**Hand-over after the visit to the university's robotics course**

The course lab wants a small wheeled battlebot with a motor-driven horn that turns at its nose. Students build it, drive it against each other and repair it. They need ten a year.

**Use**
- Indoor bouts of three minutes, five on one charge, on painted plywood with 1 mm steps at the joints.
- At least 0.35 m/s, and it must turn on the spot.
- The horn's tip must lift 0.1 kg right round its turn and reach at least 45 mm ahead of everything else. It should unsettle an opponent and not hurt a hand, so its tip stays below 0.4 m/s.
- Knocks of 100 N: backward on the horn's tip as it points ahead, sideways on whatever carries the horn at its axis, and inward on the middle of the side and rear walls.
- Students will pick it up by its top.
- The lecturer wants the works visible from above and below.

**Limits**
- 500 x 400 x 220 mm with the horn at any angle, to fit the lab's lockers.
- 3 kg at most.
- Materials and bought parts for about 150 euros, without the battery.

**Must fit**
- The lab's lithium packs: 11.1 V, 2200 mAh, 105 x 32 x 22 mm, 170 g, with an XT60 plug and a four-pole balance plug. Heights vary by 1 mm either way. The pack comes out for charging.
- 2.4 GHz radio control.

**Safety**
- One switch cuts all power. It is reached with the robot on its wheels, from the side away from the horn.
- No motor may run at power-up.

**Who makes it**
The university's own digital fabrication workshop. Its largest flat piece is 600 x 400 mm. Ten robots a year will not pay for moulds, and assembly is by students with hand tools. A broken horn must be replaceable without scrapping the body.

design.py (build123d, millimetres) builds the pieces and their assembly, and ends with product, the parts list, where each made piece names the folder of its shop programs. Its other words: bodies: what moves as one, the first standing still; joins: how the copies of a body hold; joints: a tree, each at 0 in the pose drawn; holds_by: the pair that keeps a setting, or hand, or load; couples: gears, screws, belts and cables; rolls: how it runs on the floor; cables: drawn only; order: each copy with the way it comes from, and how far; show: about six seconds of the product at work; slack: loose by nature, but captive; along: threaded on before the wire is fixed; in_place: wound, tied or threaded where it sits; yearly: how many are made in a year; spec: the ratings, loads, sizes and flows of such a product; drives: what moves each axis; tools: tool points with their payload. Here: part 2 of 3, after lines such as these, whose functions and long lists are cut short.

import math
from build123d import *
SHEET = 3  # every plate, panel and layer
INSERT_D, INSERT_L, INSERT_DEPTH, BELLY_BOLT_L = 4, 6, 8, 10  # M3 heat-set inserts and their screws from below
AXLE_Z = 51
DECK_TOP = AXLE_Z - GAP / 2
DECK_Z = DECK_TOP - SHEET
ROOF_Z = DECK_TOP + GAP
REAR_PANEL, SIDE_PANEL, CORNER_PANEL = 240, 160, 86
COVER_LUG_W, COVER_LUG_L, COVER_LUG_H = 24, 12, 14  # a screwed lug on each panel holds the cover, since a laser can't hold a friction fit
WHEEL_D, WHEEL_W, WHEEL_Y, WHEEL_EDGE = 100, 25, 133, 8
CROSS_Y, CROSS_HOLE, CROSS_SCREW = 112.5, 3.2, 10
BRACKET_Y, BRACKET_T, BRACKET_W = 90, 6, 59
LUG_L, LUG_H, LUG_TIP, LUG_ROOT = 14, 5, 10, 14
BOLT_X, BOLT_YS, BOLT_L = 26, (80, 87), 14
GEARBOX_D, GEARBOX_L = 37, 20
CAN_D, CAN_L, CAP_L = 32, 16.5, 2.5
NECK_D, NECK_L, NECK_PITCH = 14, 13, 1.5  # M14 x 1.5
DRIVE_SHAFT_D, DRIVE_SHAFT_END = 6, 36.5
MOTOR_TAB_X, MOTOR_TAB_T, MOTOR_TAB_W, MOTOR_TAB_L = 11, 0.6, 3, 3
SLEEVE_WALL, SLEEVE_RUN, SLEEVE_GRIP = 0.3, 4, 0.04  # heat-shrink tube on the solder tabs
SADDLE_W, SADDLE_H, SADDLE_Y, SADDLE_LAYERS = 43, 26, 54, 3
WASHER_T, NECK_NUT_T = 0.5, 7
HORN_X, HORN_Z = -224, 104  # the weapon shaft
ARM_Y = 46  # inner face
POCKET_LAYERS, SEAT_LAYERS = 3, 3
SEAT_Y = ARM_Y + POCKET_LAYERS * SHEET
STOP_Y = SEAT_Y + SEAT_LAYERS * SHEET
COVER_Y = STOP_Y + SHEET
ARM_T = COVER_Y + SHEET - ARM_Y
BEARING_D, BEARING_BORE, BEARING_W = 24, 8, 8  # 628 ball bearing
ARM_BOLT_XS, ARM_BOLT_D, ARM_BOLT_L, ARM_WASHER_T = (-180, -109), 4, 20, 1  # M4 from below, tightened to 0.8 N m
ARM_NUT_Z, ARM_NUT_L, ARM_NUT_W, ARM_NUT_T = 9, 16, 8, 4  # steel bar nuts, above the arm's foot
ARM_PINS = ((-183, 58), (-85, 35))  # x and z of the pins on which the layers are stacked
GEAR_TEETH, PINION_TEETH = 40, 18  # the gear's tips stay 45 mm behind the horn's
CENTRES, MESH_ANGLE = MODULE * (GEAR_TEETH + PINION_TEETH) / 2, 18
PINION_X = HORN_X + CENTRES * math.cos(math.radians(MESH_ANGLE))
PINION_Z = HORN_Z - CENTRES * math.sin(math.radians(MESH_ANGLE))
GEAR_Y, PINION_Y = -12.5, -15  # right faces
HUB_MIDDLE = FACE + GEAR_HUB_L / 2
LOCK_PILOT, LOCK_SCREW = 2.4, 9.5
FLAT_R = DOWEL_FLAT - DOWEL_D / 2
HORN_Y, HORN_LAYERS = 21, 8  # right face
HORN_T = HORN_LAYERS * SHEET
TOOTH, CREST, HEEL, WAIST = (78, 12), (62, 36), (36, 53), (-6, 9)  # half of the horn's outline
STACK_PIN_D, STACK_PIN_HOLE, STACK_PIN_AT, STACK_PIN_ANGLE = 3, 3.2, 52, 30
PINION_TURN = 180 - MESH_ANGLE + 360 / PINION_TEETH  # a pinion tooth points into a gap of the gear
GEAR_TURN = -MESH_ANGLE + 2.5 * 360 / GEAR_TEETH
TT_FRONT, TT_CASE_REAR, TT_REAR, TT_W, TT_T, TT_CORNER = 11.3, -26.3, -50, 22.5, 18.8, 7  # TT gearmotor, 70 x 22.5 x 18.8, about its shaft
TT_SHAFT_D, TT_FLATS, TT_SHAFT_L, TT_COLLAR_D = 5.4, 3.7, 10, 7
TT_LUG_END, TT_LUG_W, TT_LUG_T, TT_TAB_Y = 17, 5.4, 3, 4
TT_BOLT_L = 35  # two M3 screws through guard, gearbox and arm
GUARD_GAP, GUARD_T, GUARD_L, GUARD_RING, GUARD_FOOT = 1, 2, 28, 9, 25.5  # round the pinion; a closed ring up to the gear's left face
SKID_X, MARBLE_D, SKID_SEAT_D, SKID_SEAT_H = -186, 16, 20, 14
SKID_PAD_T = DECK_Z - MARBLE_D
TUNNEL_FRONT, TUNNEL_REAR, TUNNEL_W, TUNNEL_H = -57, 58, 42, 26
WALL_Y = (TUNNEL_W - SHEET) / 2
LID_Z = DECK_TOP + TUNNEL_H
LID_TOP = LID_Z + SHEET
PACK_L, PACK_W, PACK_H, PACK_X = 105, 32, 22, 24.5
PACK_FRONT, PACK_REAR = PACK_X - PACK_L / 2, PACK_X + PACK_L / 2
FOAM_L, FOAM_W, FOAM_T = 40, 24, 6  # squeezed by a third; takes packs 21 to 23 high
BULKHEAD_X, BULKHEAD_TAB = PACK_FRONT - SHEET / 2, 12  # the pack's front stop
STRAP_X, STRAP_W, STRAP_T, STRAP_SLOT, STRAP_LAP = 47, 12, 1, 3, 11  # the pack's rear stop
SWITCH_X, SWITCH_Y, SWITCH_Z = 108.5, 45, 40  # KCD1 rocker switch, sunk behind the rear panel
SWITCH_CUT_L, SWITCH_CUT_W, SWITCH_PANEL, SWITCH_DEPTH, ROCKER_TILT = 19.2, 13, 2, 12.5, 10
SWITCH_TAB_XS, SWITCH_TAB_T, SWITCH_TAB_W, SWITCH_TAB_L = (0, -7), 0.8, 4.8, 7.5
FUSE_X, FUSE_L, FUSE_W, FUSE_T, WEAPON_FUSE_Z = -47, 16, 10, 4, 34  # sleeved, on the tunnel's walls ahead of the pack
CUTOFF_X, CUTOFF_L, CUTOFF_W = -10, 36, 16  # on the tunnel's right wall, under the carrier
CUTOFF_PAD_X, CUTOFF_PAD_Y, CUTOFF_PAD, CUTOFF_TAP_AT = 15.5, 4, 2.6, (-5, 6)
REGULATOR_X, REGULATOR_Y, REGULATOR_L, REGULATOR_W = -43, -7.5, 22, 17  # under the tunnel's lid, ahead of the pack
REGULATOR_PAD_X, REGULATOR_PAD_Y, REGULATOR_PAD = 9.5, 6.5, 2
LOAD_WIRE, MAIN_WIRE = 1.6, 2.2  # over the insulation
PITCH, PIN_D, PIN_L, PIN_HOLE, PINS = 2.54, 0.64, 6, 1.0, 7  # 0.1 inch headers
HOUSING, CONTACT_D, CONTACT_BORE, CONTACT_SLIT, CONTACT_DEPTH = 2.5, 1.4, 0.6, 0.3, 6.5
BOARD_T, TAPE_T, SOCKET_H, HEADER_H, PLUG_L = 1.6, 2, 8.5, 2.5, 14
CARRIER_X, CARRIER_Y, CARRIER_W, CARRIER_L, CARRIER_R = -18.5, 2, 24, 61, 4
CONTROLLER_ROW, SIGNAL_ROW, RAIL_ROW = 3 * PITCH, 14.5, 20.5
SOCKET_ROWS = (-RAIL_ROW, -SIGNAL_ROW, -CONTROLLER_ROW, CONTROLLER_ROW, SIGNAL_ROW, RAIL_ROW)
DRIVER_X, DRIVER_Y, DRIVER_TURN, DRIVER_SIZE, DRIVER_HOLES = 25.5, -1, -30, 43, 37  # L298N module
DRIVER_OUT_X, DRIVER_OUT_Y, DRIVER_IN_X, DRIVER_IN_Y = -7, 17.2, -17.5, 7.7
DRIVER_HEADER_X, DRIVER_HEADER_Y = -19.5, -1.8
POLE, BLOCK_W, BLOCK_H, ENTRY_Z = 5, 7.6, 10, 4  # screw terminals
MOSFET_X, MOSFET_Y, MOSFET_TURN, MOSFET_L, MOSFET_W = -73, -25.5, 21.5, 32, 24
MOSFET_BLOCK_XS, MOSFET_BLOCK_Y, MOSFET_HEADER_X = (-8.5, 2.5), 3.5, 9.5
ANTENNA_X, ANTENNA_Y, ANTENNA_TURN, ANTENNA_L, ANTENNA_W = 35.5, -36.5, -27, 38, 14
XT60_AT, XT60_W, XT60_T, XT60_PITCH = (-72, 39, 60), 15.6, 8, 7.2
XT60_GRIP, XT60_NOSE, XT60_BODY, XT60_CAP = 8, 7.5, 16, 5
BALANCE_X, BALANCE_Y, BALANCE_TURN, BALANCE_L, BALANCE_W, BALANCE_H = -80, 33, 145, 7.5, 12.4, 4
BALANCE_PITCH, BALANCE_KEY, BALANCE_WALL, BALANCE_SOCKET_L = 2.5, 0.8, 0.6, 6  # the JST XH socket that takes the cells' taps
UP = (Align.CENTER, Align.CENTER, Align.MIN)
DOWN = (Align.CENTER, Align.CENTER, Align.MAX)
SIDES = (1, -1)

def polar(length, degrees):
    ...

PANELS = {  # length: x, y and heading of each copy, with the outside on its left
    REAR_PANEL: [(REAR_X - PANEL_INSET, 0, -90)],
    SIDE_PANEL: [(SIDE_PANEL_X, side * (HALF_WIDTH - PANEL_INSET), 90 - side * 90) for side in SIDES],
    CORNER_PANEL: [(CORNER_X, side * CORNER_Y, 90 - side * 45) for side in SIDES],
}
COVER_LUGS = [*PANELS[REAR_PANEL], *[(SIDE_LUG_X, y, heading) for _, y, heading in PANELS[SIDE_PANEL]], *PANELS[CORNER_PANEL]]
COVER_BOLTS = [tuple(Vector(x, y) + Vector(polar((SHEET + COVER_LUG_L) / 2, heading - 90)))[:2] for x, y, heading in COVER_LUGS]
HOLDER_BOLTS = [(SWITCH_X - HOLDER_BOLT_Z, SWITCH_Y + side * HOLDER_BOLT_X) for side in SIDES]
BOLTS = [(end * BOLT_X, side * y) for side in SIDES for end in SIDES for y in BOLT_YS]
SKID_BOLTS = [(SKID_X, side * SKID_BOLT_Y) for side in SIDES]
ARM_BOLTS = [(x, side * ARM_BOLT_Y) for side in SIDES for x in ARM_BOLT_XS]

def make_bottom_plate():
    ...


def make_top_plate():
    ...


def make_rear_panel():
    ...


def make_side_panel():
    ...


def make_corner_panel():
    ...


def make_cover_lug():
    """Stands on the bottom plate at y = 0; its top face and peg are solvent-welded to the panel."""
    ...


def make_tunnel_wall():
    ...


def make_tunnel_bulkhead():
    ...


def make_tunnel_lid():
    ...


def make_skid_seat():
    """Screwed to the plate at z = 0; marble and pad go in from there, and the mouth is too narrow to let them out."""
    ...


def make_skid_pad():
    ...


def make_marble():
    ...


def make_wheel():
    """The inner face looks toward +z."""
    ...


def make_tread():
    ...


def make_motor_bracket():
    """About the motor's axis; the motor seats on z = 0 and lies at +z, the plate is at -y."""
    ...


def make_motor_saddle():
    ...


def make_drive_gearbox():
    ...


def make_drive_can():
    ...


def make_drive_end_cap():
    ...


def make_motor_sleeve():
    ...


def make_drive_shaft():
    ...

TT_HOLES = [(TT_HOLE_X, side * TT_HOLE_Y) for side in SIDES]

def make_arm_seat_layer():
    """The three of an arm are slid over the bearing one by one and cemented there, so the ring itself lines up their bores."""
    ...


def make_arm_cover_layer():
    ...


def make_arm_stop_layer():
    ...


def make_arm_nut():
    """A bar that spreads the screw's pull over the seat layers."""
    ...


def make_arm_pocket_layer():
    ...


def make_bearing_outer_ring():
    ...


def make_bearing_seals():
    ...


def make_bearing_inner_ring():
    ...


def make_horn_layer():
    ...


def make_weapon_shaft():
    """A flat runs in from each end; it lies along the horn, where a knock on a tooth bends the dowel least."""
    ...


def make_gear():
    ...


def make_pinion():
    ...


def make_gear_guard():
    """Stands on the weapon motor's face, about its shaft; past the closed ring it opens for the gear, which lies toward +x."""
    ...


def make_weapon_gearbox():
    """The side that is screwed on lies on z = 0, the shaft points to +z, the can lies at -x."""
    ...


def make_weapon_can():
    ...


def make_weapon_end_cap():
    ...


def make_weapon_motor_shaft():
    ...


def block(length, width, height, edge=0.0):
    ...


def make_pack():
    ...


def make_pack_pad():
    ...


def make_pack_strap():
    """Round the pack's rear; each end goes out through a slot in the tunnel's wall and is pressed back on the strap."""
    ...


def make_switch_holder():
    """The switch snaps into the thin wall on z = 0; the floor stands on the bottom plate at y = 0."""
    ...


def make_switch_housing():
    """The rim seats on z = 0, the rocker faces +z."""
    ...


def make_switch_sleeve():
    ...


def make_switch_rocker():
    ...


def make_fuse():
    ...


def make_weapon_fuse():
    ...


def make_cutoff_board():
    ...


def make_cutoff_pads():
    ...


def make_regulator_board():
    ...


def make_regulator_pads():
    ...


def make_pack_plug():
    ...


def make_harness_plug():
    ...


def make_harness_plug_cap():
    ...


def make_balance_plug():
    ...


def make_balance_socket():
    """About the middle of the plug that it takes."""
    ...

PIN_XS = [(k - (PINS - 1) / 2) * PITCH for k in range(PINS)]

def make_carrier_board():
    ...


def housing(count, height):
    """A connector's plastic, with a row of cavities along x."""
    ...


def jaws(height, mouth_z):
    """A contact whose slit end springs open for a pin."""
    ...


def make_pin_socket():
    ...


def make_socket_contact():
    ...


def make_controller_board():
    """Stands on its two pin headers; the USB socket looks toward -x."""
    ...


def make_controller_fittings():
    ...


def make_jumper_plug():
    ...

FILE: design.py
def make_jumper_pin():
    with BuildPart() as pin:
        Cylinder(CONTACT_D / 2, PLUG_L, align=UP)
        Cylinder(PIN_D / 2, PIN_L, align=DOWN)
    return pin.part


def make_jumper_socket():
    return housing(1, PLUG_L)


def make_jumper_contact():
    return jaws(PLUG_L, 0)


def make_signal_plug():
    return housing(3, PLUG_L)


def make_signal_contact():
    return jaws(PLUG_L, 0)


def make_jumper_cap():
    with BuildPart() as cap:
        Box(PITCH + HOUSING, HOUSING, CONTACT_DEPTH, align=UP)
        with GridLocations(PITCH, 0, 2, 1):
            Hole(CONTACT_BORE / 2)
    return cap.part


def poles(count):
    return [((k - (count - 1) / 2) * POLE, 0) for k in range(count)]


def terminal_blocks(blocks):
    """Screw terminals, each (place, poles) with its wire entries toward its own +y."""
    with BuildPart() as terminals:
        for place, count in blocks:
            with Locations(place):
                Box(count * POLE, BLOCK_W, BLOCK_H, align=UP)
                with Locations(*poles(count)):
                    with Locations((0, 0, BLOCK_H)):
                        Hole(1.9, 1.5)
                    with Locations((0, BLOCK_W / 2, ENTRY_Z)):
                        Box(3, 6, 3.4, mode=Mode.SUBTRACT)
    return terminals.part


def terminal_screws(blocks):
    with BuildPart() as screws:
        for place, count in blocks:
            with Locations(place), Locations(*poles(count)):
                with Locations((0, 0, BLOCK_H - 1.5)):
                    Cylinder(1.6, 1.2, align=UP)
                with Locations((0, 0, BLOCK_H)):
                    Box(0.6, 4, 1.8, mode=Mode.SUBTRACT)
    return screws.part


DRIVER_BLOCKS = [
    (Location((DRIVER_OUT_X, DRIVER_OUT_Y, BOARD_T)), 2),  # right motor
    (Location((DRIVER_OUT_X, -DRIVER_OUT_Y, BOARD_T), 180), 2),  # left motor
    (Location((DRIVER_IN_X, DRIVER_IN_Y, BOARD_T), 90), 3),  # 5 V, ground, 12 V
]
DRIVER_PINS = [(DRIVER_HEADER_X, DRIVER_HEADER_Y - k * PITCH) for k in range(6)]  # ENA, IN1 to IN4, ENB
DRIVER_5V_PINS = [(x + PITCH, y) for x, y in (DRIVER_PINS[0], DRIVER_PINS[-1])]
MOSFET_BLOCKS = [(Location((x, MOSFET_BLOCK_Y, BOARD_T)), 2) for x in MOSFET_BLOCK_XS]  # motor, supply
MOSFET_PINS = [(MOSFET_HEADER_X + k * PITCH, -MOSFET_W / 2, BOARD_T + HEADER_H / 2) for k in (-1, 0, 1)]  # signal, 3.3 V, ground


def make_driver_board():
    with BuildPart() as board:
        with BuildSketch():
            RectangleRounded(DRIVER_SIZE, DRIVER_SIZE, 1)
            with GridLocations(DRIVER_HOLES, DRIVER_HOLES, 2, 2):
                Circle(1.5, mode=Mode.SUBTRACT)
        extrude(amount=BOARD_T)
    return board.part


def make_driver_terminals():
    return terminal_blocks(DRIVER_BLOCKS)


def make_driver_heat_sink():
    with BuildPart() as sink:
        with BuildSketch(Plane.XY.offset(BOARD_T)):
            with Locations((10, 0)):
                Rectangle(2, 23)
            with Locations((17, 0)), GridLocations(0, 4.4, 1, 6):
                Rectangle(14, 1)
        extrude(amount=24)
    return sink.part


def make_driver_chips():
    with BuildPart() as chips:
        with Locations((0, 0, BOARD_T)):
            with Locations((6.75, 0)):
                Box(4.5, 20, 13, align=UP)  # L298N
            with Locations((-3.2, -7.5)):
                Box(6, 6.5, 2.3, align=UP)  # 78M05
            with Locations((6.5, 0)), GridLocations(3.6, 35, 4, 2):
                Box(2.6, 4.4, 2.1, align=UP)  # diodes
            with Locations(*DRIVER_PINS, *DRIVER_5V_PINS):
                Box(PITCH, PITCH, HEADER_H, align=UP)
    return chips.part


def make_driver_fittings():
    with BuildPart() as fittings:
        add(terminal_screws(DRIVER_BLOCKS))
        with Locations((0, 0, BOARD_T)):
            with Locations((-4, 5.7), (-11, -6.8)):
                Cylinder(4, 10, align=UP)  # 220 uF
            with Locations((8.2, 0, 13)):
                Box(1.6, 20, 7, align=UP)  # the L298N's tab
            with Locations((2.5, 0)), GridLocations(0, PITCH, 1, 8):
                Box(4, 0.7, 3.5, align=UP)  # its legs
            with Locations((0, 0, HEADER_H)), Locations(*DRIVER_PINS, *DRIVER_5V_PINS):
                Cylinder(PIN_D / 2, PIN_L, align=UP)
    return fittings.part


def make_mosfet_board():
    with BuildPart() as board:
        with BuildSketch():
            RectangleRounded(MOSFET_L, MOSFET_W, 1.5)
            with Locations((MOSFET_L / 2 - 3, MOSFET_BLOCK_Y)):
                Circle(1.5, mode=Mode.SUBTRACT)
        extrude(amount=BOARD_T)
    return board.part


def make_mosfet_terminals():
    return terminal_blocks(MOSFET_BLOCKS)


def make_mosfet_chips():
    with BuildPart() as chips:
        with Locations((-8, -6, BOARD_T)):
            Box(10, 4.5, 11, align=UP)  # TO-220
        with Locations((MOSFET_HEADER_X, (HEADER_H - MOSFET_W) / 2, BOARD_T)):
            Box(3 * PITCH, HEADER_H, HEADER_H, align=UP)
        with Locations((8, -3, BOARD_T)), GridLocations(3, 0, 3, 1):
            Box(1.3, 2, 0.6, align=UP)  # lamp and resistors
    return chips.part


def make_mosfet_fittings():
    with BuildPart() as fittings:
        add(terminal_screws(MOSFET_BLOCKS))
        with Locations((-8, -7.6, BOARD_T + 11)):
            Box(10, 1.3, 6.5, align=UP)  # the transistor's tab
        with Locations(*[Location(pin, (90, 0, 0)) for pin in MOSFET_PINS]):
            Cylinder(PIN_D / 2, PIN_L, align=UP)
    return fittings.part


def make_antenna():
    return block(ANTENNA_L, ANTENNA_W, 0.4)


def make_tape_pad():
    return block(20, 5, TAPE_T)


# ---------------------------------------------------------------- Standard parts

def pan_screw(d, length, head_d, head_h, tip_l, tip_d):
    with BuildPart() as screw:
        Cylinder(head_d / 2, head_h, align=UP)
        fillet(screw.edges().group_by(Axis.Z)[-1], head_h * 0.6)
        with Locations((0, 0, head_h)), PolarLocations(0, 2, angular_range=180):
            Box(head_d * 0.55, d * 0.22, head_h * 1.2, mode=Mode.SUBTRACT)  # cross recess
        Cylinder(d / 2, length - tip_l, align=DOWN)
        with Locations((0, 0, -length)):
            Cone(tip_d / 2, d / 2, tip_l, align=UP)
    return screw.part


def hex_nut(d, flats, height):
    with BuildPart() as nut:
        Cylinder(flats * 0.58, height, align=UP)
        chamfer(nut.edges().filter_by(GeomType.CIRCLE), flats * 0.075)
        with BuildSketch():
            RegularPolygon(flats / 2, 6, major_radius=False)
            Circle(d / 2, mode=Mode.SUBTRACT)
        extrude(amount=height, mode=Mode.INTERSECT)
    return nut.part


def lock_nut(d, flats, hex_height, height):
    with BuildPart() as nut:
        add(hex_nut(d, flats, hex_height))
        Cylinder(flats * 0.47, height, align=UP)  # collar round the nylon insert
        fillet(nut.edges().group_by(Axis.Z)[-1], flats * 0.07)
        Hole(d / 2)
    return nut.part


def plain_washer(bore, outside, thickness):
    with BuildPart() as washer:
        Cylinder(outside / 2, thickness, align=UP)
        Hole(bore / 2)
    return washer.part


def dowel_pin(d, length):
    with BuildPart() as pin:
        Cylinder(d / 2, length, align=UP)
        chamfer(pin.edges().filter_by(GeomType.CIRCLE), d / 10)
    return pin.part


def make_bracket_screw():
    return pan_screw(3, BOLT_L, 5.6, 2.4, 0.35, 2.3)


def make_locking_screw():
    return pan_screw(2.9, LOCK_SCREW, 5.5, 2.4, 2.3, 0.6)


def make_arm_screw():
    return pan_screw(ARM_BOLT_D, ARM_BOLT_L, 8, 3.1, 0.5, 3)


def make_belly_screw():
    return pan_screw(3, BELLY_BOLT_L, 5.6, 2.4, 0.35, 2.3)


def make_weapon_motor_screw():
    return pan_screw(3, TT_BOLT_L, 5.6, 2.4, 0.35, 2.3)


def make_insert():
    with BuildPart() as insert:
        Cylinder(INSERT_D / 2, INSERT_L, align=DOWN)
        Hole(1.5)
    return insert.part


def make_hub_screw():
    with BuildPart() as screw:
        Cylinder(1.5, CROSS_SCREW, align=DOWN)
        chamfer(screw.edges().group_by(Axis.Z)[0], 0.35)
        with BuildSketch():
            RegularPolygon(0.75, 6, major_radius=False)
        extrude(amount=-2, mode=Mode.SUBTRACT)
    return screw.part


def make_bracket_nut():
    return lock_nut(3, 5.5, 2.4, 4)


def make_neck_nut():
    return hex_nut(NECK_D, 21, NECK_NUT_T)


def make_washer():
    return plain_washer(3.2, 7, WASHER_T)


def make_arm_washer():
    return plain_washer(4.3, 12, ARM_WASHER_T)


def make_stack_pin():
    return dowel_pin(STACK_PIN_D, HORN_T)


# ---------------------------------------------------------------- Places

def across(x, y, z, turn=0.0):
    """A piece that stands across the robot: its x forward to back, its y up, its z to the left."""
    return Location((x, y, z), (90, 0, turn))


def standing(x, y, heading, z):
    """A sheet on edge, its middle plane through x, y."""
    return Location((x, y, z), heading) * across(0, SHEET / 2, 0)


def arm_layers(first_y, count):
    """Layers of the right arm, then of the left, each from the inside out."""
    return [standing(HORN_X, side * (first_y + (k + 0.5) * SHEET), 0, HORN_Z) for side in SIDES for k in range(count)]


def radial(r):
    """A screw that points at the axis from +x, the face under its head at r."""
    return Location((r, 0, 0), (0, 90, 0))


def hanging(x, y, z):
    """A piece that looks down."""
    return Location((x, y, z), (180, 0, 0))


HALVES = [Rot(0, 0, 0), Rot(0, 0, 180)]  # right, left
DRIVES = [half * Location((0, BRACKET_Y, AXLE_Z), (-90, 0, 0)) for half in HALVES]
WHEELS = [half * across(0, WHEEL_Y, AXLE_Z) for half in HALVES]
BEARINGS = [across(HORN_X, side * (STOP_Y - BEARING_W / 2), HORN_Z) for side in SIDES]
HORN_PLACES = [across(HORN_X, HORN_Y - k * SHEET, HORN_Z) for k in range(HORN_LAYERS)]
WEAPON_MOTOR = Location((PINION_X, -SEAT_Y, PINION_Z), (-90, 0, 180 + MESH_ANGLE))
GEAR = across(HORN_X, GEAR_Y, HORN_Z, GEAR_TURN)
PINION = across(PINION_X, PINION_Y, PINION_Z, PINION_TURN)
ON_HUB = Pos(0, 0, HUB_MIDDLE)
TT_BOLTS = [WEAPON_MOTOR * Pos(x, y) for x, y in TT_HOLES]
TT_WASHERS = [bolt * hanging(0, 0, -SEAT_LAYERS * SHEET) for bolt in TT_BOLTS]
BELLY_BOLTS = [*COVER_BOLTS, *HOLDER_BOLTS]
LOCKING_SCREWS = [PINION * ON_HUB * radial(TT_FLATS / 2 + LOCK_SCREW), across(HORN_X, GEAR_Y, HORN_Z, -90) * ON_HUB * radial(FLAT_R + LOCK_SCREW)]
MOTOR_TAB_ROOTS = [[place * hanging(x, 0, -GEARBOX_L - CAN_L - CAP_L) for x in (-MOTOR_TAB_X, MOTOR_TAB_X)] for place in DRIVES]
SWITCH = Location(Plane((SWITCH_X, SWITCH_Y, SWITCH_Z), x_dir=(0, 1, 0), z_dir=(1, 0, 0)))
SWITCH_TAB_ROOTS = [SWITCH * hanging(x, 0, -SWITCH_DEPTH) for x in SWITCH_TAB_XS]
CUTOFF = Location((CUTOFF_X, TUNNEL_W / 2 + TAPE_T, DECK_TOP + TUNNEL_H / 2), (-90, 0, 0))
FUSE = CUTOFF * Pos(FUSE_X - CUTOFF_X, -CUTOFF_PAD_Y)
WEAPON_FUSE = Location((FUSE_X, SHEET - TUNNEL_W / 2 + TAPE_T, WEAPON_FUSE_Z), (-90, 0, 0))
REGULATOR = hanging(REGULATOR_X, REGULATOR_Y, LID_Z - TAPE_T)
XT60 = Location(XT60_AT, (-90, 0, 0))
BALANCE = Location((BALANCE_X, BALANCE_Y, DECK_TOP + BALANCE_WALL), BALANCE_TURN)
CARRIER = Pos(CARRIER_X, CARRIER_Y, LID_TOP + TAPE_T)
CONTROLLER = CARRIER * Pos(0, 0, BOARD_T + SOCKET_H)
DRIVER = Location((DRIVER_X, DRIVER_Y, LID_TOP + TAPE_T), DRIVER_TURN)
MOSFET = Location((MOSFET_X, MOSFET_Y, DECK_TOP + TAPE_T), MOSFET_TURN)
ANTENNA = Location((ANTENNA_X, ANTENNA_Y, DECK_TOP), ANTENNA_TURN)
TAPED = {  # copy: its place, what it is taped to, and where the pads lie across it
    "Carrier board-1": (CARRIER, "Tunnel lid-1", (11, -11)), "Driver board-1": (DRIVER, "Tunnel lid-1", (8, -8)),
    "Mosfet board-1": (MOSFET, "Bottom plate-1", (8, -8)), "Cut-off board-1": (CUTOFF, "Tunnel wall-1", (5, -5)),
    "Regulator board-1": (REGULATOR, "Tunnel lid-1", (5, -5)), "Fuse-1": (FUSE, "Tunnel wall-1", (0,)), "Weapon fuse-1": (WEAPON_FUSE, "Tunnel wall-2", (0,)),
}
TAPES = [(piece, place * Pos(0, y, -TAPE_T)) for piece, (place, _, ys) in TAPED.items() for y in ys]
PLUGGED = {  # line: row and pin on the carrier
    "5V": (SIGNAL_ROW, 0), "GND": (SIGNAL_ROW, 1), "IN1": (SIGNAL_ROW, 3), "IN2": (SIGNAL_ROW, 4), "IN3": (SIGNAL_ROW, 5), "IN4": (SIGNAL_ROW, 6),
    "WEAPON": (-SIGNAL_ROW, 5), "WEAPON 3V3": (-RAIL_ROW, 5), "WEAPON GND": (-RAIL_ROW, 3),
}
PLUGS = {line: CONTROLLER * Pos(PIN_XS[pin], row) for line, (row, pin) in PLUGGED.items()}
DRIVER_SOCKETS = [DRIVER * Pos(x, y, BOARD_T + HEADER_H) for x, y in (*DRIVER_PINS[1:], DRIVER_5V_PINS[1])]
MOSFET_SOCKETS = [MOSFET * Location(pin, (90, 0, 0)) for pin in MOSFET_PINS]

if __name__ == "__main__":
    side_panel, corner_panel, tunnel_wall = make_side_panel(), make_corner_panel(), make_tunnel_wall()
    wheel, tread, bracket, saddle = make_wheel(), make_tread(), make_motor_bracket(), make_motor_saddle()
    gearbox, can, end_cap, drive_shaft = make_drive_gearbox(), make_drive_can(), make_drive_end_cap(), make_drive_shaft()
    neck_nut, hub_screw, bracket_screw, washer, bracket_nut = make_neck_nut(), make_hub_screw(), make_bracket_screw(), make_washer(), make_bracket_nut()
    pocket_layer, seat_layer, stop_layer, cover_layer = make_arm_pocket_layer(), make_arm_seat_layer(), make_arm_stop_layer(), make_arm_cover_layer()
    outer_ring, seals, inner_ring = make_bearing_outer_ring(), make_bearing_seals(), make_bearing_inner_ring()
    arm_screw, arm_washer, arm_nut = make_arm_screw(), make_arm_washer(), make_arm_nut()
    cover_lug, insert, belly_screw, motor_screw = make_cover_lug(), make_insert(), make_belly_screw(), make_weapon_motor_screw()
    locking_screw, motor_sleeve, switch_sleeve = make_locking_screw(), make_motor_sleeve(), make_switch_sleeve()
    horn_layer, stack_pin, tape_pad = make_horn_layer(), make_stack_pin(), make_tape_pad()
    pin_socket, socket_contact, signal_contact = make_pin_socket(), make_socket_contact(), make_signal_contact()
    jumper_plug, jumper_pin, jumper_socket, jumper_contact = make_jumper_plug(), make_jumper_pin(), make_jumper_socket(), make_jumper_contact()
    assembly = Compound(children=[
        Pos(0, 0, DECK_Z) * make_bottom_plate(),  # Bottom plate-1
        Pos(0, 0, ROOF_Z) * make_top_plate(),  # Top plate-1
        standing(*PANELS[REAR_PANEL][0], AXLE_Z) * make_rear_panel(),  # Rear panel-1
        *[standing(x, y, 0, AXLE_Z) * side_panel for x, y, _ in PANELS[SIDE_PANEL]],  # Side panel
        *[standing(*place, AXLE_Z) * corner_panel for place in PANELS[CORNER_PANEL]],  # Corner panel
        *[Location((x, y, DECK_TOP), heading + 180) * across(0, SHEET / 2 + COVER_LUG_L, 0) * cover_lug for x, y, heading in COVER_LUGS],  # Cover lug
        *[hanging(x, y, DECK_TOP) * insert for x, y in BELLY_BOLTS],  # Insert
        *[hanging(x, y, DECK_Z - WASHER_T) * belly_screw for x, y in BELLY_BOLTS],  # Belly screw
        hanging(SKID_X, 0, DECK_Z) * make_skid_seat(),  # Skid seat-1
        Pos(SKID_X, 0, MARBLE_D) * make_skid_pad(),  # Skid pad-1
        Pos(SKID_X, 0, MARBLE_D / 2) * make_marble(),  # Marble-1
        *[half * across(0, BRACKET_Y, AXLE_Z) * bracket for half in HALVES],  # Motor bracket
        *[standing(0, side * (SADDLE_Y + (k + 0.5) * SHEET), 0, DECK_TOP) * saddle for side in SIDES for k in range(SADDLE_LAYERS)],  # Motor saddle
        *[place * gearbox for place in DRIVES],  # Drive gearbox
        *[place * can for place in DRIVES],  # Drive motor can
        *[place * end_cap for place in DRIVES],  # Drive end cap
        *[roots[k] * motor_sleeve for k, roots in enumerate(MOTOR_TAB_ROOTS)],  # Red motor sleeve
        *[roots[1 - k] * motor_sleeve for k, roots in enumerate(MOTOR_TAB_ROOTS)],  # Black motor sleeve
        *[place * drive_shaft for place in DRIVES],  # Drive shaft
        *[place * Location((0, 0, BRACKET_T), 30) * neck_nut for place in DRIVES],  # Neck nut
        *[place * wheel for place in WHEELS],  # Wheel
        *[place * tread for place in WHEELS],  # Tread
        *[Pos(0, side * CROSS_Y, AXLE_Z + CROSS_SCREW / 2) * hub_screw for side in SIDES],  # Hub screw
        *[hanging(x, y, DECK_Z - WASHER_T) * bracket_screw for x, y in BOLTS],  # Bracket screw
        *[hanging(x, y, DECK_Z - LUG_H) * bracket_screw for x, y in SKID_BOLTS],  # Bracket screw
        *[Pos(x, y, DECK_Z - WASHER_T) * washer for x, y in BOLTS],  # Washer
        *[Pos(x, y, DECK_TOP) * washer for x, y in SKID_BOLTS],  # Washer
        *[place * washer for place in TT_WASHERS],  # Washer
        *[Pos(x, y, DECK_Z - WASHER_T) * washer for x, y in BELLY_BOLTS],  # Washer
        *[Pos(x, y, DECK_TOP + LUG_H) * bracket_nut for x, y in BOLTS],  # Bracket nut
        *[Pos(x, y, DECK_TOP + WASHER_T) * bracket_nut for x, y in SKID_BOLTS],  # Bracket nut
        *[place * Pos(0, 0, WASHER_T) * bracket_nut for place in TT_WASHERS],  # Bracket nut
        *[place * pocket_layer for place in arm_layers(ARM_Y, POCKET_LAYERS)],  # Arm pocket layer
        *[place * seat_layer for place in arm_layers(SEAT_Y, SEAT_LAYERS)],  # Arm seat layer
        *[place * stop_layer for place in arm_layers(STOP_Y, 1)],  # Arm stop layer
        *[place * cover_layer for place in arm_layers(COVER_Y, 1)],  # Arm cover layer
        *[Pos(x, y, DECK_TOP + ARM_NUT_Z) * arm_nut for x, y in ARM_BOLTS],  # Arm nut
        *[Pos(x, y, DECK_Z - ARM_WASHER_T) * arm_washer for x, y in ARM_BOLTS],  # Arm washer
        *[hanging(x, y, DECK_Z - ARM_WASHER_T) * arm_screw for x, y in ARM_BOLTS],  # Arm screw
        *[place * outer_ring for place in BEARINGS],  # Bearing outer ring
        *[place * seals for place in BEARINGS],  # Bearing seals
        *[place * inner_ring for place in BEARINGS],  # Bearing inner ring
        across(HORN_X, 0, HORN_Z) * make_weapon_shaft(),  # Weapon shaft-1
        *[place * horn_layer for place in HORN_PLACES],  # Horn layer
        *[HORN_PLACES[0] * Pos(*polar(side * STACK_PIN_AT, STACK_PIN_ANGLE)) * stack_pin for side in SIDES],  # Stack pin
        *[across(x, y, z) * stack_pin for y in (ARM_Y + ARM_T, -ARM_Y) for x, z in ARM_PINS],  # Stack pin
        GEAR * make_gear(),  # Gear-1
        PINION * make_pinion(),  # Pinion-1
        WEAPON_MOTOR * Pos(0, 0, TT_T) * make_gear_guard(),  # Gear guard-1
        *[place * locking_screw for place in LOCKING_SCREWS],  # Locking screw
        *[bolt * Pos(0, 0, TT_T + GUARD_T) * motor_screw for bolt in TT_BOLTS],  # Weapon motor screw
        WEAPON_MOTOR * make_weapon_gearbox(),  # Weapon gearbox-1
        WEAPON_MOTOR * make_weapon_can(),  # Weapon motor can-1
        WEAPON_MOTOR * make_weapon_end_cap(),  # Weapon end cap-1
        Location((PINION_X, -SEAT_Y, PINION_Z), (-90, 0, -PINION_TURN)) * make_weapon_motor_shaft(),  # Weapon motor shaft-1
        *[standing(0, side * WALL_Y, 0, DECK_TOP) * tunnel_wall for side in SIDES],  # Tunnel wall
        standing(BULKHEAD_X, 0, 90, DECK_TOP + TUNNEL_H / 2) * make_tunnel_bulkhead(),  # Tunnel bulkhead-1
        Pos(0, 0, LID_Z) * make_tunnel_lid(),  # Tunnel lid-1
        Pos(PACK_X, 0, DECK_TOP) * make_pack(),  # Battery pack-1
        hanging(PACK_X - 10, 0, LID_Z) * make_pack_pad(),  # Foam pad-1
        Pos(0, 0, DECK_TOP + PACK_H / 2) * make_pack_strap(),  # Pack strap-1
        SWITCH * Location((0, DECK_TOP - SWITCH_Z, 0), (0, 180, 0)) * make_switch_holder(),  # Switch holder-1
        *[place * switch_sleeve for place in SWITCH_TAB_ROOTS],  # Switch sleeve
        SWITCH * make_switch_housing(),  # Main switch-1
        SWITCH * Location((0, 0, 1), (0, ROCKER_TILT, 0)) * make_switch_rocker(),  # Switch rocker-1
        FUSE * make_fuse(),  # Fuse-1
        WEAPON_FUSE * make_weapon_fuse(),  # Weapon fuse-1
        REGULATOR * make_regulator_board(),  # Regulator board-1
        REGULATOR * make_regulator_pads(),  # Regulator pads-1
        CUTOFF * make_cutoff_board(),  # Cut-off board-1
        CUTOFF * make_cutoff_pads(),  # Cut-off pads-1
        XT60 * make_pack_plug(),  # Pack plug-1
        XT60 * make_harness_plug(),  # Harness plug-1
        XT60 * make_harness_plug_cap(),  # Harness plug cap-1
        BALANCE * make_balance_plug(),  # Balance plug-1
        BALANCE * make_balance_socket(),  # Balance socket-1
        *[place * tape_pad for _, place in TAPES],  # Tape pad
        CARRIER * make_carrier_board(),  # Carrier board-1
        *[CARRIER * Pos(0, y, BOARD_T) * pin_socket for y in SOCKET_ROWS],  # Pin socket
        *[CARRIER * Pos(x, y, BOARD_T) * socket_contact for y in SOCKET_ROWS for x in PIN_XS],  # Socket contact
        CONTROLLER * make_controller_board(),  # Controller-1
        CONTROLLER * make_controller_fittings(),  # Controller fittings-1
        ANTENNA * make_antenna(),  # Antenna-1
        DRIVER * make_driver_board(),  # Driver board-1
        DRIVER * make_driver_terminals(),  # Driver terminals-1
        DRIVER * make_driver_heat_sink(),  # Driver heat sink-1
        DRIVER * make_driver_chips(),  # Driver chips-1
        DRIVER * make_driver_fittings(),  # Driver fittings-1
        DRIVER * Pos(DRIVER_HEADER_X + PITCH / 2, DRIVER_HEADER_Y, BOARD_T + HEADER_H) * make_jumper_cap(),  # Jumper cap-1
        MOSFET * make_mosfet_board(),  # Mosfet board-1
        MOSFET * make_mosfet_terminals(),  # Mosfet terminals-1
        MOSFET * make_mosfet_chips(),  # Mosfet chips-1
        MOSFET * make_mosfet_fittings(),  # Mosfet fittings-1
        *[place * jumper_plug for place in PLUGS.values()],  # Jumper plug
        *[place * jumper_pin for place in PLUGS.values()],  # Jumper pin
        *[place * jumper_socket for place in DRIVER_SOCKETS],  # Jumper socket
        *[place * jumper_contact for place in DRIVER_SOCKETS],  # Jumper contact
        MOSFET_SOCKETS[1] * make_signal_plug(),  # Signal plug-1
        *[place * signal_contact for place in MOSFET_SOCKETS],  # Signal contact
    ])


# ---------------------------------------------------------------- Product

def copies(piece, first, last):
    return [f"{piece}-{k}" for k in range(first, last + 1)]


def made(folder, material, finish):
    return {"folder": folder, "material": material, "finish": finish}


def bought(name, material, finish, grams, **more):
    return {"bought": name, "material": material, "finish": finish, "grams": grams, **more}


def put(pieces, way=(0, 0, 1), travel=30):
    return {"put": [pieces] if isinstance(pieces, str) else pieces, "from": list(way), "travel": travel}


def units(plastic, metal, count):
    return [put([f"{plastic}-{k}", f"{metal}-{k}"]) for k in range(1, count + 1)]

def stacked(stack):
    return [[a, b, "glue"] for a, b in zip(stack, stack[1:])]


def tapes(*pieces):
    return [f"Tape pad-{k}" for k, (piece, _) in enumerate(TAPES, 1) if piece in pieces]


def mouth(place, z=0.0, run=0.0):
    """Where a lead leaves a part: the point z along the place's own z, that direction, and how far a sleeve keeps it straight."""
    plane = Plane(place)
    return plane.origin + plane.z_dir * z, plane.z_dir, run


def along_x(place, x, y, z):
    """A mouth that looks along the place's x, away from its middle."""
    return mouth(place * Location((x, y, z), (0, math.copysign(90, x), 0)))


def entry(board, terminal, pole):
    """The mouth of one pole of a screw terminal."""
    place, count = terminal
    return mouth(board * place * Location((poles(count)[pole][0], BLOCK_W / 2 - 3, ENTRY_Z), (-90, 0, 0)))


def lead(d, colour, start, way, end):
    """A wire on the frame from one mouth to another, through the points of its way."""
    first, last = ([point, point + heading * run] if run else [point] for point, heading, run in (start, end))
    points = [first[-1], *map(Vector, way), last[-1]]
    bends = [(b, ((b - a).normalized() + (c - b).normalized()).normalized()) for a, b, c in zip(points, points[1:], points[2:])]
    stations = [*[(p, start[1]) for p in first], *bends, *[(p, -end[1]) for p in last[::-1]]]
    return {"d": d, "finish": f"{colour} plastic", "through": [["frame", list(p), list(h)] for p, h in stations]}


BLACK_SHEET, BLACK_PRINT, WHITE_PRINT, YELLOW = "#151111 plastic", "#1a1616 plastic", "#eeeee6 plastic", "#f2dc00 plastic"
DRIVE_MOTOR = "centre-shaft gear motor 37 mm, 12 V, 100 rpm, 0.12 N m, 1 A stalled, M14 neck, 6 mm shaft"
TT_MOTOR = "TT gear motor 1:120, 3-6 V, 80 rpm, 0.18 N m and 1 A stalled, blue, shaft on one side"
BEARING = "ball bearing 628-2RS, 8 x 24 x 8"
ROCKER_SWITCH = "KCD1 rocker switch 21 x 15, snap-in for a 2 mm wall, 1-pole, 10 A"
CUTOFF_MODULE = "battery protection module for 3 lithium cells, with a tap for each cell, 8 A"
REGULATOR_MODULE = "MP1584 step-down module, 8 to 28 V in, 6 V out, 1.5 A"
XT60_MALE = "XT60H plug, male, with cap, 30 A"
XIAO = "Seeed XIAO ESP32-C3 radio controller module, 5 V, with pin headers"
L298N = "L298N dual H-bridge motor driver module, 12 V, 2 x 2 A, with 5 V regulator"
MOSFET_MODULE = "MOSFET switch module, logic level, 24 V, 5 A, with flyback diode"
SLEEVE = "heat-shrink tube 2:1, cut to length"
SOCKET_STRIP = "pin header, female 1x7, 2.54 mm pitch, 8.5 mm high"
MALE_JUMPER, FEMALE_JUMPER, SIGNAL_PLUG = (f"crimp connector, 2.54 mm pitch, {kind}" for kind in ("male, 1-pole", "female, 1-pole", "female, 3-pole"))
RIGHT, LEFT, BELOW, BEHIND, AHEAD = (0, 1, 0), (0, -1, 0), (0, 0, -1), (1, 0, 0), (-1, 0, 0)
KNOCK = 100  # newtons
HORN_TURN = -360 * GEAR_TEETH / PINION_TEETH  # degrees of the pinion that take the horn once round, the front tooth upward

ARMS = [[*copies("Arm pocket layer", 3 * k + 1, 3 * k + 3), *copies("Arm seat layer", 3 * k + 1, 3 * k + 3), f"Arm stop layer-{k + 1}", f"Arm cover layer-{k + 1}"] for k in (0, 1)]
HORN = copies("Horn layer", 1, HORN_LAYERS)
TOOTH_LAYER, TOOTH_AT = HORN[HORN_LAYERS // 2 - 1], [HORN_X - TOOTH[0], HORN_Y - (HORN_T - SHEET) / 2, HORN_Z - TOOTH[1]]
SADDLES = [copies("Motor saddle", 1, 3), copies("Motor saddle", 4, 6)]
ALL_PANELS = ["Rear panel-1", *copies("Side panel", 1, 2), *copies("Corner panel", 1, 2)]
LUGS = copies("Cover lug", 1, len(ALL_PANELS))
CONTACTS = {row: copies("Socket contact", k * PINS + 1, (k + 1) * PINS) for k, row in enumerate(SOCKET_ROWS)}
SIGNAL_CONTACTS = copies("Signal contact", 1, len(MOSFET_PINS))
MOTOR_TABS = [[mouth(root, MOTOR_TAB_L, SLEEVE_RUN) for root in roots] for roots in MOTOR_TAB_ROOTS]
WEAPON_TABS = [mouth(WEAPON_MOTOR * Location((TT_REAR + 0.75, side * TT_TAB_Y, TT_T + 0.5), (0, -90, 0))) for side in SIDES]
PACK_ENDS = [mouth(Location((PACK_FRONT, y, DECK_TOP + z), (0, -90, 0))) for y, z in ((-3, 8), (-7.5, 8), (1, 3))]
PACK_PLUG_ENDS = [mouth(XT60 * Location((side * XT60_PITCH / 2, 0, 0), (180, 0, 0)), XT60_GRIP) for side in SIDES]
HARNESS_ENDS = [mouth(XT60 * Pos(side * XT60_PITCH / 2, 0, 0), XT60_BODY + XT60_CAP) for side in SIDES]
SWITCH_OUT, SWITCH_IN = (mouth(root, SWITCH_TAB_L, SLEEVE_RUN) for root in SWITCH_TAB_ROOTS)
FUSE_OUT, FUSE_IN = (along_x(FUSE, end * FUSE_L / 2, 0, FUSE_T / 2) for end in SIDES)
WEAPON_FUSE_IN, WEAPON_FUSE_OUT = (along_x(WEAPON_FUSE, end * FUSE_L / 2, 0, FUSE_T / 2) for end in SIDES)
CUTOFF_OUTS, CUTOFF_INS = ([along_x(CUTOFF, end * (CUTOFF_PAD_X + CUTOFF_PAD / 2), -side * CUTOFF_PAD_Y, BOARD_T + CUTOFF_PAD / 2) for side in SIDES] for end in SIDES)  # plus, minus
CUTOFF_TAPS = mouth(CUTOFF * Pos(*CUTOFF_TAP_AT, BOARD_T), CUTOFF_PAD)
REGULATOR_INS = [along_x(REGULATOR, -REGULATOR_PAD_X - REGULATOR_PAD / 2, side * REGULATOR_PAD_Y, BOARD_T + REGULATOR_PAD / 2) for side in SIDES]  # plus, minus
REGULATOR_OUTS = [mouth(REGULATOR * Pos(REGULATOR_PAD_X, side * REGULATOR_PAD_Y, BOARD_T), REGULATOR_PAD) for side in SIDES]
CARRIER_ENDS = {line: mouth(place, PLUG_L) for line, place in PLUGS.items()}
DRIVER_ENDS = [mouth(place, PLUG_L) for place in DRIVER_SOCKETS]
MOSFET_ENDS = [mouth(place, PLUG_L) for place in MOSFET_SOCKETS]
DRIVER_5V, DRIVER_GND, DRIVER_12V = (entry(DRIVER, DRIVER_BLOCKS[2], pole) for pole in range(3))


def arm_steps(k, outward, inward):
    """The seat layers go over the bearing, chamfer first, and on two pins; the pocket layers shut the nuts in."""
    pockets, seats, covers = ARMS[k][:POCKET_LAYERS], ARMS[k][POCKET_LAYERS:-2], ARMS[k][-2:]
    first, *others = seats if outward == RIGHT else seats[::-1]
    return [
        {"put": [f"Bearing {part}-{k + 1}" for part in ("outer ring", "seals", "inner ring")]},
        put(first, RIGHT), put(copies("Stack pin", 2 * k + 3, 2 * k + 4), RIGHT), *[put(layer, RIGHT) for layer in others],
        *[put(layer, outward) for layer in covers], put(copies("Arm nut", 2 * k + 1, 2 * k + 2), inward), *[put(layer, inward) for layer in pockets[::-1]],
    ]


def drive_steps(k, outward):
    motor = [f"{part}-{k}" for part in ("Drive gearbox", "Drive motor can", "Drive end cap", "Drive shaft")]
    return [
        {"group": f"wheel {k}", "steps": [{"put": [f"Wheel-{k}"]}, put(f"Tread-{k}", outward)]},
        {"group": f"drive {k}", "steps": [
            {"put": motor}, put([f"Red motor sleeve-{k}", f"Black motor sleeve-{k}"], -Vector(outward), 10),
            put(f"Motor bracket-{k}", outward, 60), put(f"Neck nut-{k}", outward, 40), put(f"@wheel {k}", outward), put(f"Hub screw-{k}"),
        ]},
        put(f"@drive {k}", travel=110),
    ]


product = {
    "name": "Battlebot",
    "yearly": 10,
    "pieces": {
        "Bottom plate": made("bottom_plate", "acrylic", "clear"),
        "Top plate": made("top_plate", "acrylic", "clear"),
        "Rear panel": made("rear_panel", "acrylic", BLACK_SHEET),
        "Side panel": made("side_panel", "acrylic", BLACK_SHEET),
        "Corner panel": made("corner_panel", "acrylic", BLACK_SHEET),
        "Tunnel wall": made("tunnel_wall", "acrylic", "clear"),
        "Tunnel lid": made("tunnel_lid", "acrylic", "clear"),
        "Tunnel bulkhead": made("tunnel_bulkhead", "acrylic", "clear"),
        "Motor saddle": made("motor_saddle", "acrylic", BLACK_SHEET),
        "Arm pocket layer": made("arm_pocket_layer", "acrylic", BLACK_SHEET),
        "Arm seat layer": made("arm_seat_layer", "acrylic", BLACK_SHEET),
        "Arm stop layer": made("arm_stop_layer", "acrylic", BLACK_SHEET),
        "Arm cover layer": made("arm_cover_layer", "acrylic", BLACK_SHEET),
        "Horn layer": made("horn_layer", "acrylic", BLACK_SHEET),
        "Arm nut": {**made("arm_nut", "mild steel S235", "steel"), "threads": [{"male": False, "d": ARM_BOLT_D, "pitch": 0.7, "from": [0, 0, 0], "to": [0, 0, ARM_NUT_T]}]},
        "Wheel": made("wheel", "PETG", WHITE_PRINT),
        "Motor bracket": made("motor_bracket", "PETG", WHITE_PRINT),
        "Skid seat": made("skid_seat", "PETG", BLACK_PRINT),
        "Switch holder": made("switch_holder", "PETG", "clear"),
        "Cover lug": made("cover_lug", "ABS", "clear"),  # transparent filament, which acrylic cement welds
        "Gear": made("gear", "PA12", YELLOW),
        "Pinion": made("pinion", "PA12", YELLOW),
        "Gear guard": made("gear_guard", "PETG", "clear"),
        "Weapon shaft": made("weapon_shaft", "beech", "#e2d6ae wood"),
        "Carrier board": made("carrier_board", "FR4", "#a9a43a plastic"),
        "Marble": bought("glass marble 16 mm", "glass", "#1a1416 plastic", 5.4),
        "Skid pad": bought(f"PTFE glide disc {MARBLE_D} x {SKID_PAD_T}", "PTFE", "#8d8788 plastic", 0.9),
        "Tread": bought("timing belt GT2, 6 wide, cut to 157 teeth", "rubber", "black rubber", 2.4),
        "Drive gearbox": bought(DRIVE_MOTOR, "nylon", "#a9aaa6 plastic", 32, threads=[{"male": True, "d": NECK_D, "pitch": NECK_PITCH, "from": [0, 0, 0], "to": [0, 0, NECK_L]}]),
        "Drive motor can": bought(DRIVE_MOTOR, "steel", "zinc steel", 48),
        "Drive end cap": bought(DRIVE_MOTOR, "nylon", "#9c9a8c plastic", 4),
        "Drive shaft": bought(DRIVE_MOTOR, "steel", "steel", 10, threads=[{"male": False, "d": 3, "pitch": 0.5, "from": [0, -DRIVE_SHAFT_D / 2, CROSS_Y - BRACKET_Y], "to": [0, DRIVE_SHAFT_D / 2, CROSS_Y - BRACKET_Y]}]),
        "Red motor sleeve": bought(SLEEVE, "polyolefin", "#b8402c plastic", 0.05),
        "Black motor sleeve": bought(SLEEVE, "polyolefin", "black plastic", 0.05),
        "Weapon gearbox": bought(TT_MOTOR, "ABS", "#4a9ede plastic", 11),
        "Weapon motor can": bought(TT_MOTOR, "steel", "zinc steel", 15),
        "Weapon end cap": bought(TT_MOTOR, "nylon", "black plastic", 2),
        "Weapon motor shaft": bought(TT_MOTOR, "nylon", "white plastic", 1),
        "Bearing outer ring": bought(BEARING, "bearing steel", "steel", 9),
        "Bearing seals": bought(BEARING, "NBR on steel", "black plastic", 4),
        "Bearing inner ring": bought(BEARING, "bearing steel", "steel", 4),
        "Neck nut": {"bought": "ISO4035 M14x1.5"},  # secured with locking varnish
        "Hub screw": {"bought": f"ISO4026 M3x{CROSS_SCREW}"},  # a cross pin in the tapped shaft, locked by a nylon patch
        "Bracket screw": {"bought": f"ISO7045 M3x{BOLT_L}"},
        "Washer": {"bought": "ISO7089 M3"},
        "Bracket nut": {"bought": "ISO10511 M3"},
        "Locking screw": {"bought": f"TAPPING 2.9x{LOCK_SCREW}"},
        "Arm screw": {"bought": f"ISO7045 M{ARM_BOLT_D}x{ARM_BOLT_L}"},  # locked by a nylon patch
        "Arm washer": bought("large or penny washer ISO7093 M4, 12 x 1, zinc steel", "steel", "zinc steel", 0.8),
        "Weapon motor screw": {"bought": f"ISO7045 M3x{TT_BOLT_L}"},
        "Belly screw": {"bought": f"ISO7045 M3x{BELLY_BOLT_L}"},
        "Insert": {"bought": f"INSERT M3x{INSERT_L}"},
        "Stack pin": {"bought": f"ISO2338 {STACK_PIN_D}x{HORN_T}"},
        "Battery pack": bought("lithium polymer battery pack 3S, 11.1 V, 2200 mAh, 30 C", "lithium polymer", "#f07a12 plastic", 170),
        "Foam pad": bought(f"self-adhesive pad of soft open-cell foam, 4 kPa, film-faced, {FOAM_L} x {FOAM_W} x {FOAM_T}", "foam", "black rubber", 0.3),
        "Pack strap": bought(f"hook-and-loop strap, double-sided, {STRAP_W} x 170", "fabric", "black fabric", 1.2, flexible=True),
        "Switch sleeve": bought(SLEEVE, "polyolefin", "#b8402c plastic", 0.1),
        "Main switch": bought(ROCKER_SWITCH, "pa66", "black plastic", 2.8),
        "Switch rocker": bought(ROCKER_SWITCH, "pa66", "black plastic", 0.9),
        "Fuse": bought("resettable PTC fuse, 16 V, 4 A hold, sleeved, in line", "epoxy", "black plastic", 0.8),
        "Weapon fuse": bought("resettable PTC fuse, 60 V, 0.4 A hold, 0.8 A trip, sleeved, in line", "epoxy", "black plastic", 0.6),
        "Regulator board": bought(REGULATOR_MODULE, "FR4", "#1c5a34 plastic", 2),
        "Regulator pads": bought(REGULATOR_MODULE, "tinned copper", "zinc steel", 0.2),
        "Cut-off board": bought(CUTOFF_MODULE, "FR4", "#1c1c20 plastic", 2.4),
        "Cut-off pads": bought(CUTOFF_MODULE, "tinned copper", "zinc steel", 0.5),
        "Pack plug": bought("XT60 plug, female, 30 A", "nylon", "#f5c21c plastic", 3.5),
        "Harness plug": bought(XT60_MALE, "nylon", "#f5c21c plastic", 3.5),
        "Harness plug cap": bought(XT60_MALE, "nylon", "#3c3a3c plastic", 0.6),
        "Balance plug": bought("JST XH plug, 4-pole", "nylon", "white plastic", 0.4),
        "Balance socket": bought("JST XH socket, 4-pole, its two middle poles on a lead", "nylon", "white plastic", 0.4),
        "Tape pad": bought("double-sided foam tape pad 20 x 5 x 2", "foam", "#d8d8d0 plastic", 0.1),
        "Pin socket": bought(SOCKET_STRIP, "PBT", "black plastic", 0.3),
        "Socket contact": bought(SOCKET_STRIP, "phosphor bronze", "gold", 0.05, flexible=True),
        "Controller": bought(XIAO, "FR4", "#1c1c20 plastic", 2),
        "Controller fittings": bought(XIAO, "tinned steel", "zinc steel", 1.2),
        "Antenna": bought("self-adhesive flexible 2.4 GHz antenna with U.FL lead", "polyimide", "#b8945a plastic", 0.6),
        "Driver board": bought(L298N, "FR4", "#a81c18 plastic", 6),
        "Driver terminals": bought(L298N, "nylon", "#1c56c8 plastic", 3),
        "Driver heat sink": bought(L298N, "aluminium", "black paint", 8),
        "Driver chips": bought(L298N, "epoxy", "black plastic", 4),
        "Driver fittings": bought(L298N, "aluminium", "aluminium", 5),
        "Jumper cap": bought("jumper cap, 2.54 mm pitch", "PBT", "black plastic", 0.1),
        "Mosfet board": bought(MOSFET_MODULE, "FR4", "#c8281c plastic", 2.6),
        "Mosfet terminals": bought(MOSFET_MODULE, "nylon", "#1c56c8 plastic", 2),
        "Mosfet chips": bought(MOSFET_MODULE, "epoxy", "black plastic", 1.4),
        "Mosfet fittings": bought(MOSFET_MODULE, "tinned steel", "zinc steel", 1),
        "Jumper plug": bought(MALE_JUMPER, "PBT", "black plastic", 0.07),
        "Jumper pin": bought(MALE_JUMPER, "brass", "zinc steel", 0.07),
        "Jumper socket": bought(FEMALE_JUMPER, "PBT", "black plastic", 0.07),
        "Jumper contact": bought(FEMALE_JUMPER, "phosphor bronze", "zinc steel", 0.07, flexible=True),
        "Signal plug": bought(SIGNAL_PLUG, "PBT", "#b4b0a4 plastic", 0.2),
        "Signal contact": bought(SIGNAL_PLUG, "phosphor bronze", "zinc steel", 0.07, flexible=True),
    },
    "bodies": {
        "frame": ["Bottom plate-1"],
        "right wheel": ["Wheel-1", "Tread-1", "Drive shaft-1", "Hub screw-1"],
        "left wheel": ["Wheel-2", "Tread-2", "Drive shaft-2", "Hub screw-2"],
        "pinion": ["Pinion-1", "Weapon motor shaft-1", "Locking screw-1"],
        "horn": ["Weapon shaft-1", *HORN, "Stack pin-1", "Stack pin-2", "Gear-1", "Locking screw-2", "Bearing inner ring-1", "Bearing inner ring-2"],
        "rocker": ["Switch rocker-1"],
        "marble": ["Marble-1"],
    },
    "joins": [
        *[[piece, "Bottom plate-1", "glue"] for piece in (*SADDLES[0], *SADDLES[1], "Tunnel wall-1", "Tunnel wall-2", "Antenna-1", "Balance socket-1")],
        *[pair for stack in (*ARMS, HORN, *SADDLES) for pair in stacked(stack)],
        *[[piece, "Top plate-1", "glue"] for piece in ALL_PANELS],
        *[[lug, piece, "glue"] for lug, piece in zip(LUGS, ALL_PANELS)],
        *[[f"Insert-{k}", piece, "press"] for k, piece in enumerate([*LUGS, "Switch holder-1", "Switch holder-1"], 1)],
        ["Tread-1", "Wheel-1", "glue"], ["Tread-2", "Wheel-2", "glue"],
        *[[f"Bearing outer ring-{k + 1}", layer, "glue"] for k, arm in enumerate(ARMS) for layer in arm[POCKET_LAYERS:-2]],
        *[[piece, "Weapon shaft-1", "glue"] for piece in HORN],  # epoxy fills the play at the flat; gear and bearings slide off
        *[[pin, stack[0], "glue"] for k, stack in enumerate((HORN, *ARMS)) for pin in copies("Stack pin", 2 * k + 1, 2 * k + 2)],
        *[[piece, "Tunnel lid-1", "glue"] for piece in ("Tunnel wall-1", "Tunnel wall-2", "Tunnel bulkhead-1", "Foam pad-1")],
        *[[wall, piece, join] for wall in copies("Tunnel wall", 1, 2) for piece, join in (("Tunnel bulkhead-1", "glue"), ("Pack strap-1", "tie"))],
        *[[pad, other, "glue"] for piece, (_, seat, _) in TAPED.items() for pad in tapes(piece) for other in (piece, seat)],
        ["Battery pack-1", "Bottom plate-1", "rests"],  # between bulkhead and strap, under the foam
        ["Main switch-1", "Switch holder-1", "snap"],
        *[[tube, "Main switch-1", "press"] for tube in copies("Switch sleeve", 1, 2)],  # shrunk on the tabs
        *[[f"{colour} motor sleeve-{k}", f"Drive end cap-{k}", "press"] for colour in ("Red", "Black") for k in (1, 2)],
        ["Harness plug-1", "Pack plug-1", "press"], ["Balance socket-1", "Balance plug-1", "press"],  # their sprung contacts hold them together
        *[[contact, "Carrier board-1", "solder"] for row in CONTACTS.values() for contact in row],
        *[[f"Pin socket-{k}", contact, "press"] for k, row in enumerate(CONTACTS.values(), 1) for contact in row],
        ["Controller-1", "Controller fittings-1", "solder"], ["Cut-off board-1", "Cut-off pads-1", "solder"], ["Regulator board-1", "Regulator pads-1", "solder"],
        *[[contact, "Controller fittings-1", "clamp"] for side in SIDES for contact in CONTACTS[side * CONTROLLER_ROW]],
        *[[CONTACTS[row][pin], f"Jumper pin-{k}", "clamp"] for k, (row, pin) in enumerate(PLUGGED.values(), 1)],
        *[[contact, "Driver fittings-1", "clamp"] for contact in copies("Jumper contact", 1, len(DRIVER_SOCKETS))],
        *[[contact, "Mosfet fittings-1", "clamp"] for contact in SIGNAL_CONTACTS],
        ["Jumper cap-1", "Driver fittings-1", "press"],  # its spring clip grips the two pins
    ],
    "joints": [
        {"name": "right wheel", "type": "hinge", "on": "frame", "moves": "right wheel", "at": [0, WHEEL_Y, AXLE_Z], "axis": LEFT},
        {"name": "left wheel", "type": "hinge", "on": "frame", "moves": "left wheel", "at": [0, -WHEEL_Y, AXLE_Z], "axis": LEFT},
        {"name": "pinion", "type": "hinge", "on": "frame", "moves": "pinion", "at": [PINION_X, PINION_Y, PINION_Z], "axis": RIGHT},
        {"name": "horn", "type": "hinge", "on": "frame", "moves": "horn", "at": [HORN_X, 0, HORN_Z], "axis": RIGHT},
        {"name": "main switch", "type": "hinge", "on": "frame", "moves": "rocker", "at": [SWITCH_X + 1, SWITCH_Y, SWITCH_Z], "axis": BELOW, "range": [0, 2 * ROCKER_TILT], "holds_by": ["Switch rocker-1", "Main switch-1"]},
        {"name": "marble", "type": "ball", "on": "frame", "moves": "marble", "at": [SKID_X, 0, MARBLE_D / 2], "axis": BELOW, "slack": True},
    ],
    "couples": [{"follows": "horn", "drive": "pinion", "ratio": -PINION_TEETH / GEAR_TEETH, "between": ["Gear-1", "Pinion-1"]}],
    "rolls": {"along": [-1, 0, 0], "wheels": [["right wheel", "Tread-1"], ["left wheel", "Tread-2"]]},
    "drives": [  # the wheel motors get about 9.6 V of their 12 behind the driver, the weapon motor 6 V and 0.9 A at most
        {"joint": "right wheel", "by": ["Drive gearbox-1", "Drive shaft-1"], "rated": 0.12, "peak": 0.36, "speed": 480},
        {"joint": "left wheel", "by": ["Drive gearbox-2", "Drive shaft-2"], "rated": 0.12, "peak": 0.36, "speed": 480},
        {"joint": "pinion", "by": ["Weapon gearbox-1", "Weapon motor shaft-1"], "rated": 0.045, "peak": 0.16, "speed": 480},
    ],
    "tools": [{"on": TOOTH_LAYER, "at": TOOTH_AT, "payload_kg": 0.1}],
    # Rails
    #   11.1 V, 3 A with all motors stalled: pack, XT60, 4 A fuse, cut-off module (8 A), main switch (10 A), the driver's 12 V terminal, and on to the regulator.
    #   6 V, 0.9 A stalled: regulator (1.5 A), weapon fuse, MOSFET module.
    #   5 V, 0.35 A: the driver's 78M05, by the blue and green jumpers to the carrier, whose Schottky diode (1 A) keeps the USB supply off the driver.
    #   3.3 V: the controller's own regulator.
    # Loads
    #   Right motor, 1 A: driver OUT1 and OUT2 (2 A), set by D1 and D2 on IN1 and IN2; a cap holds ENA high.
    #   Left motor, 1 A: driver OUT3 and OUT4 (2 A), set by D3 and D4 on IN3 and IN4; the blue loop holds ENB high.
    #   Weapon motor: MOSFET module (5 A), set by D5 on the purple jumper. Its fuse holds the 0.36 A of rated torque and trips on a lasting stall.
    #   D1 to D5 are no boot or serial pins, and R1 to R5 hold them low: no motor runs at power-up, in reset or in the bootloader.
    #   Cell taps: the balance socket's two middle poles to the cut-off module's B1 and B2. Its outer poles are empty, so nothing bridges the XT60 or the fuse.
    #   Antenna: coaxial lead to the controller's U.FL socket. There are no brakes, encoders or sensors.
    # Stop: the main switch, worked through the rear panel with the robot on its wheels, cuts every load; so does the cut-off module when a cell is flat.
    "cables": [
        lead(3.4, "#c83a28", PACK_ENDS[0], [(-50, -3, 29), (-63, 4, 36), (-68, 13, 52)], PACK_PLUG_ENDS[0]),
        lead(3.4, "black", PACK_ENDS[1], [(-52, -7.5, 29), (-68, 1, 36), (-75, 12, 52)], PACK_PLUG_ENDS[1]),
        lead(2.4, "black", PACK_ENDS[2], [(-52, 1, 24), (-62, 8, 23.5), (-67, 21, 23.5)], along_x(BALANCE, -BALANCE_L / 2, 0, BALANCE_H / 2)),
        lead(2, "black", along_x(BALANCE, BALANCE_SOCKET_L, 0, BALANCE_H / 2), [(-93, 42, 31), (-86, 42, 42.5), (-67.5, 39.5, 34), (-48, 39, 24), (-24.5, 38.5, 25.5)], CUTOFF_TAPS),
        lead(MAIN_WIRE, "#c83a28", HARNESS_ENDS[0], [(-58, 71, 56.5), (-45.5, 58.5, 52), (-54, 46, 46.5), (-64, 32, 41)], FUSE_IN),
        lead(MAIN_WIRE, "#c83a28", FUSE_OUT, [], CUTOFF_INS[0]),
        lead(MAIN_WIRE, "black", HARNESS_ENDS[1], [(-61, 75, 59), (-42, 61, 54), (-40, 38, 35)], CUTOFF_INS[1]),
        lead(MAIN_WIRE, "#c83a28", CUTOFF_OUTS[0], [(30, 27, 35), (60, 32, 36)], SWITCH_IN),
        lead(MAIN_WIRE, "#c83a28", SWITCH_OUT, [(58, 37, 38), (28, 32, 40), (3, 39.5, 43), (-4, 35, 51), (0, 24.5, 54.5)], DRIVER_12V),
        lead(MAIN_WIRE, "black", CUTOFF_OUTS[1], [(15, 32, 32), (9.5, 42.5, 35), (-9, 36.5, 42), (-6, 32.5, 57)], DRIVER_GND),
        lead(LOAD_WIRE, "#b8201c", entry(DRIVER, DRIVER_BLOCKS[0], 0), [(35, 36, 61), (50, 52, 64), (61, 66, 67), (47, 75, 68.5), (30, 62, 69.5), (17, 40, 62), (8, 33, 52), (-4, 34, 47)], MOTOR_TABS[0][0]),
        lead(LOAD_WIRE, "black", entry(DRIVER, DRIVER_BLOCKS[0], 1), [(40, 23, 59), (56, 19, 61), (72, 23, 66), (79, 38, 70), (69, 54, 72), (54, 61, 71), (38, 53, 64), (28, 39, 54.5), (17, 35, 51)], MOTOR_TABS[0][1]),
        lead(LOAD_WIRE, "#b8201c", entry(DRIVER, DRIVER_BLOCKS[1], 1), [(0, -24, 57), (-8, -34, 53)], MOTOR_TABS[1][1]),
        lead(LOAD_WIRE, "black", entry(DRIVER, DRIVER_BLOCKS[1], 0), [(7, -26, 57), (9, -35, 53)], MOTOR_TABS[1][0]),
        lead(LOAD_WIRE, "#d8402c", DRIVER_12V, [(1, 32.5, 60.5), (-14, 36, 65), (-34, 26, 63), (-48, 10, 58), (-58, -4, 55), (-62, -11, 48)], REGULATOR_INS[0]),
        lead(LOAD_WIRE, "black", DRIVER_GND, [(5.5, 25.5, 63), (-14.5, 37, 59), (-34, 31.5, 59.5), (-49.5, 14.5, 56), (-60, 6.5, 54.5), (-62.5, 0, 48)], REGULATOR_INS[1]),
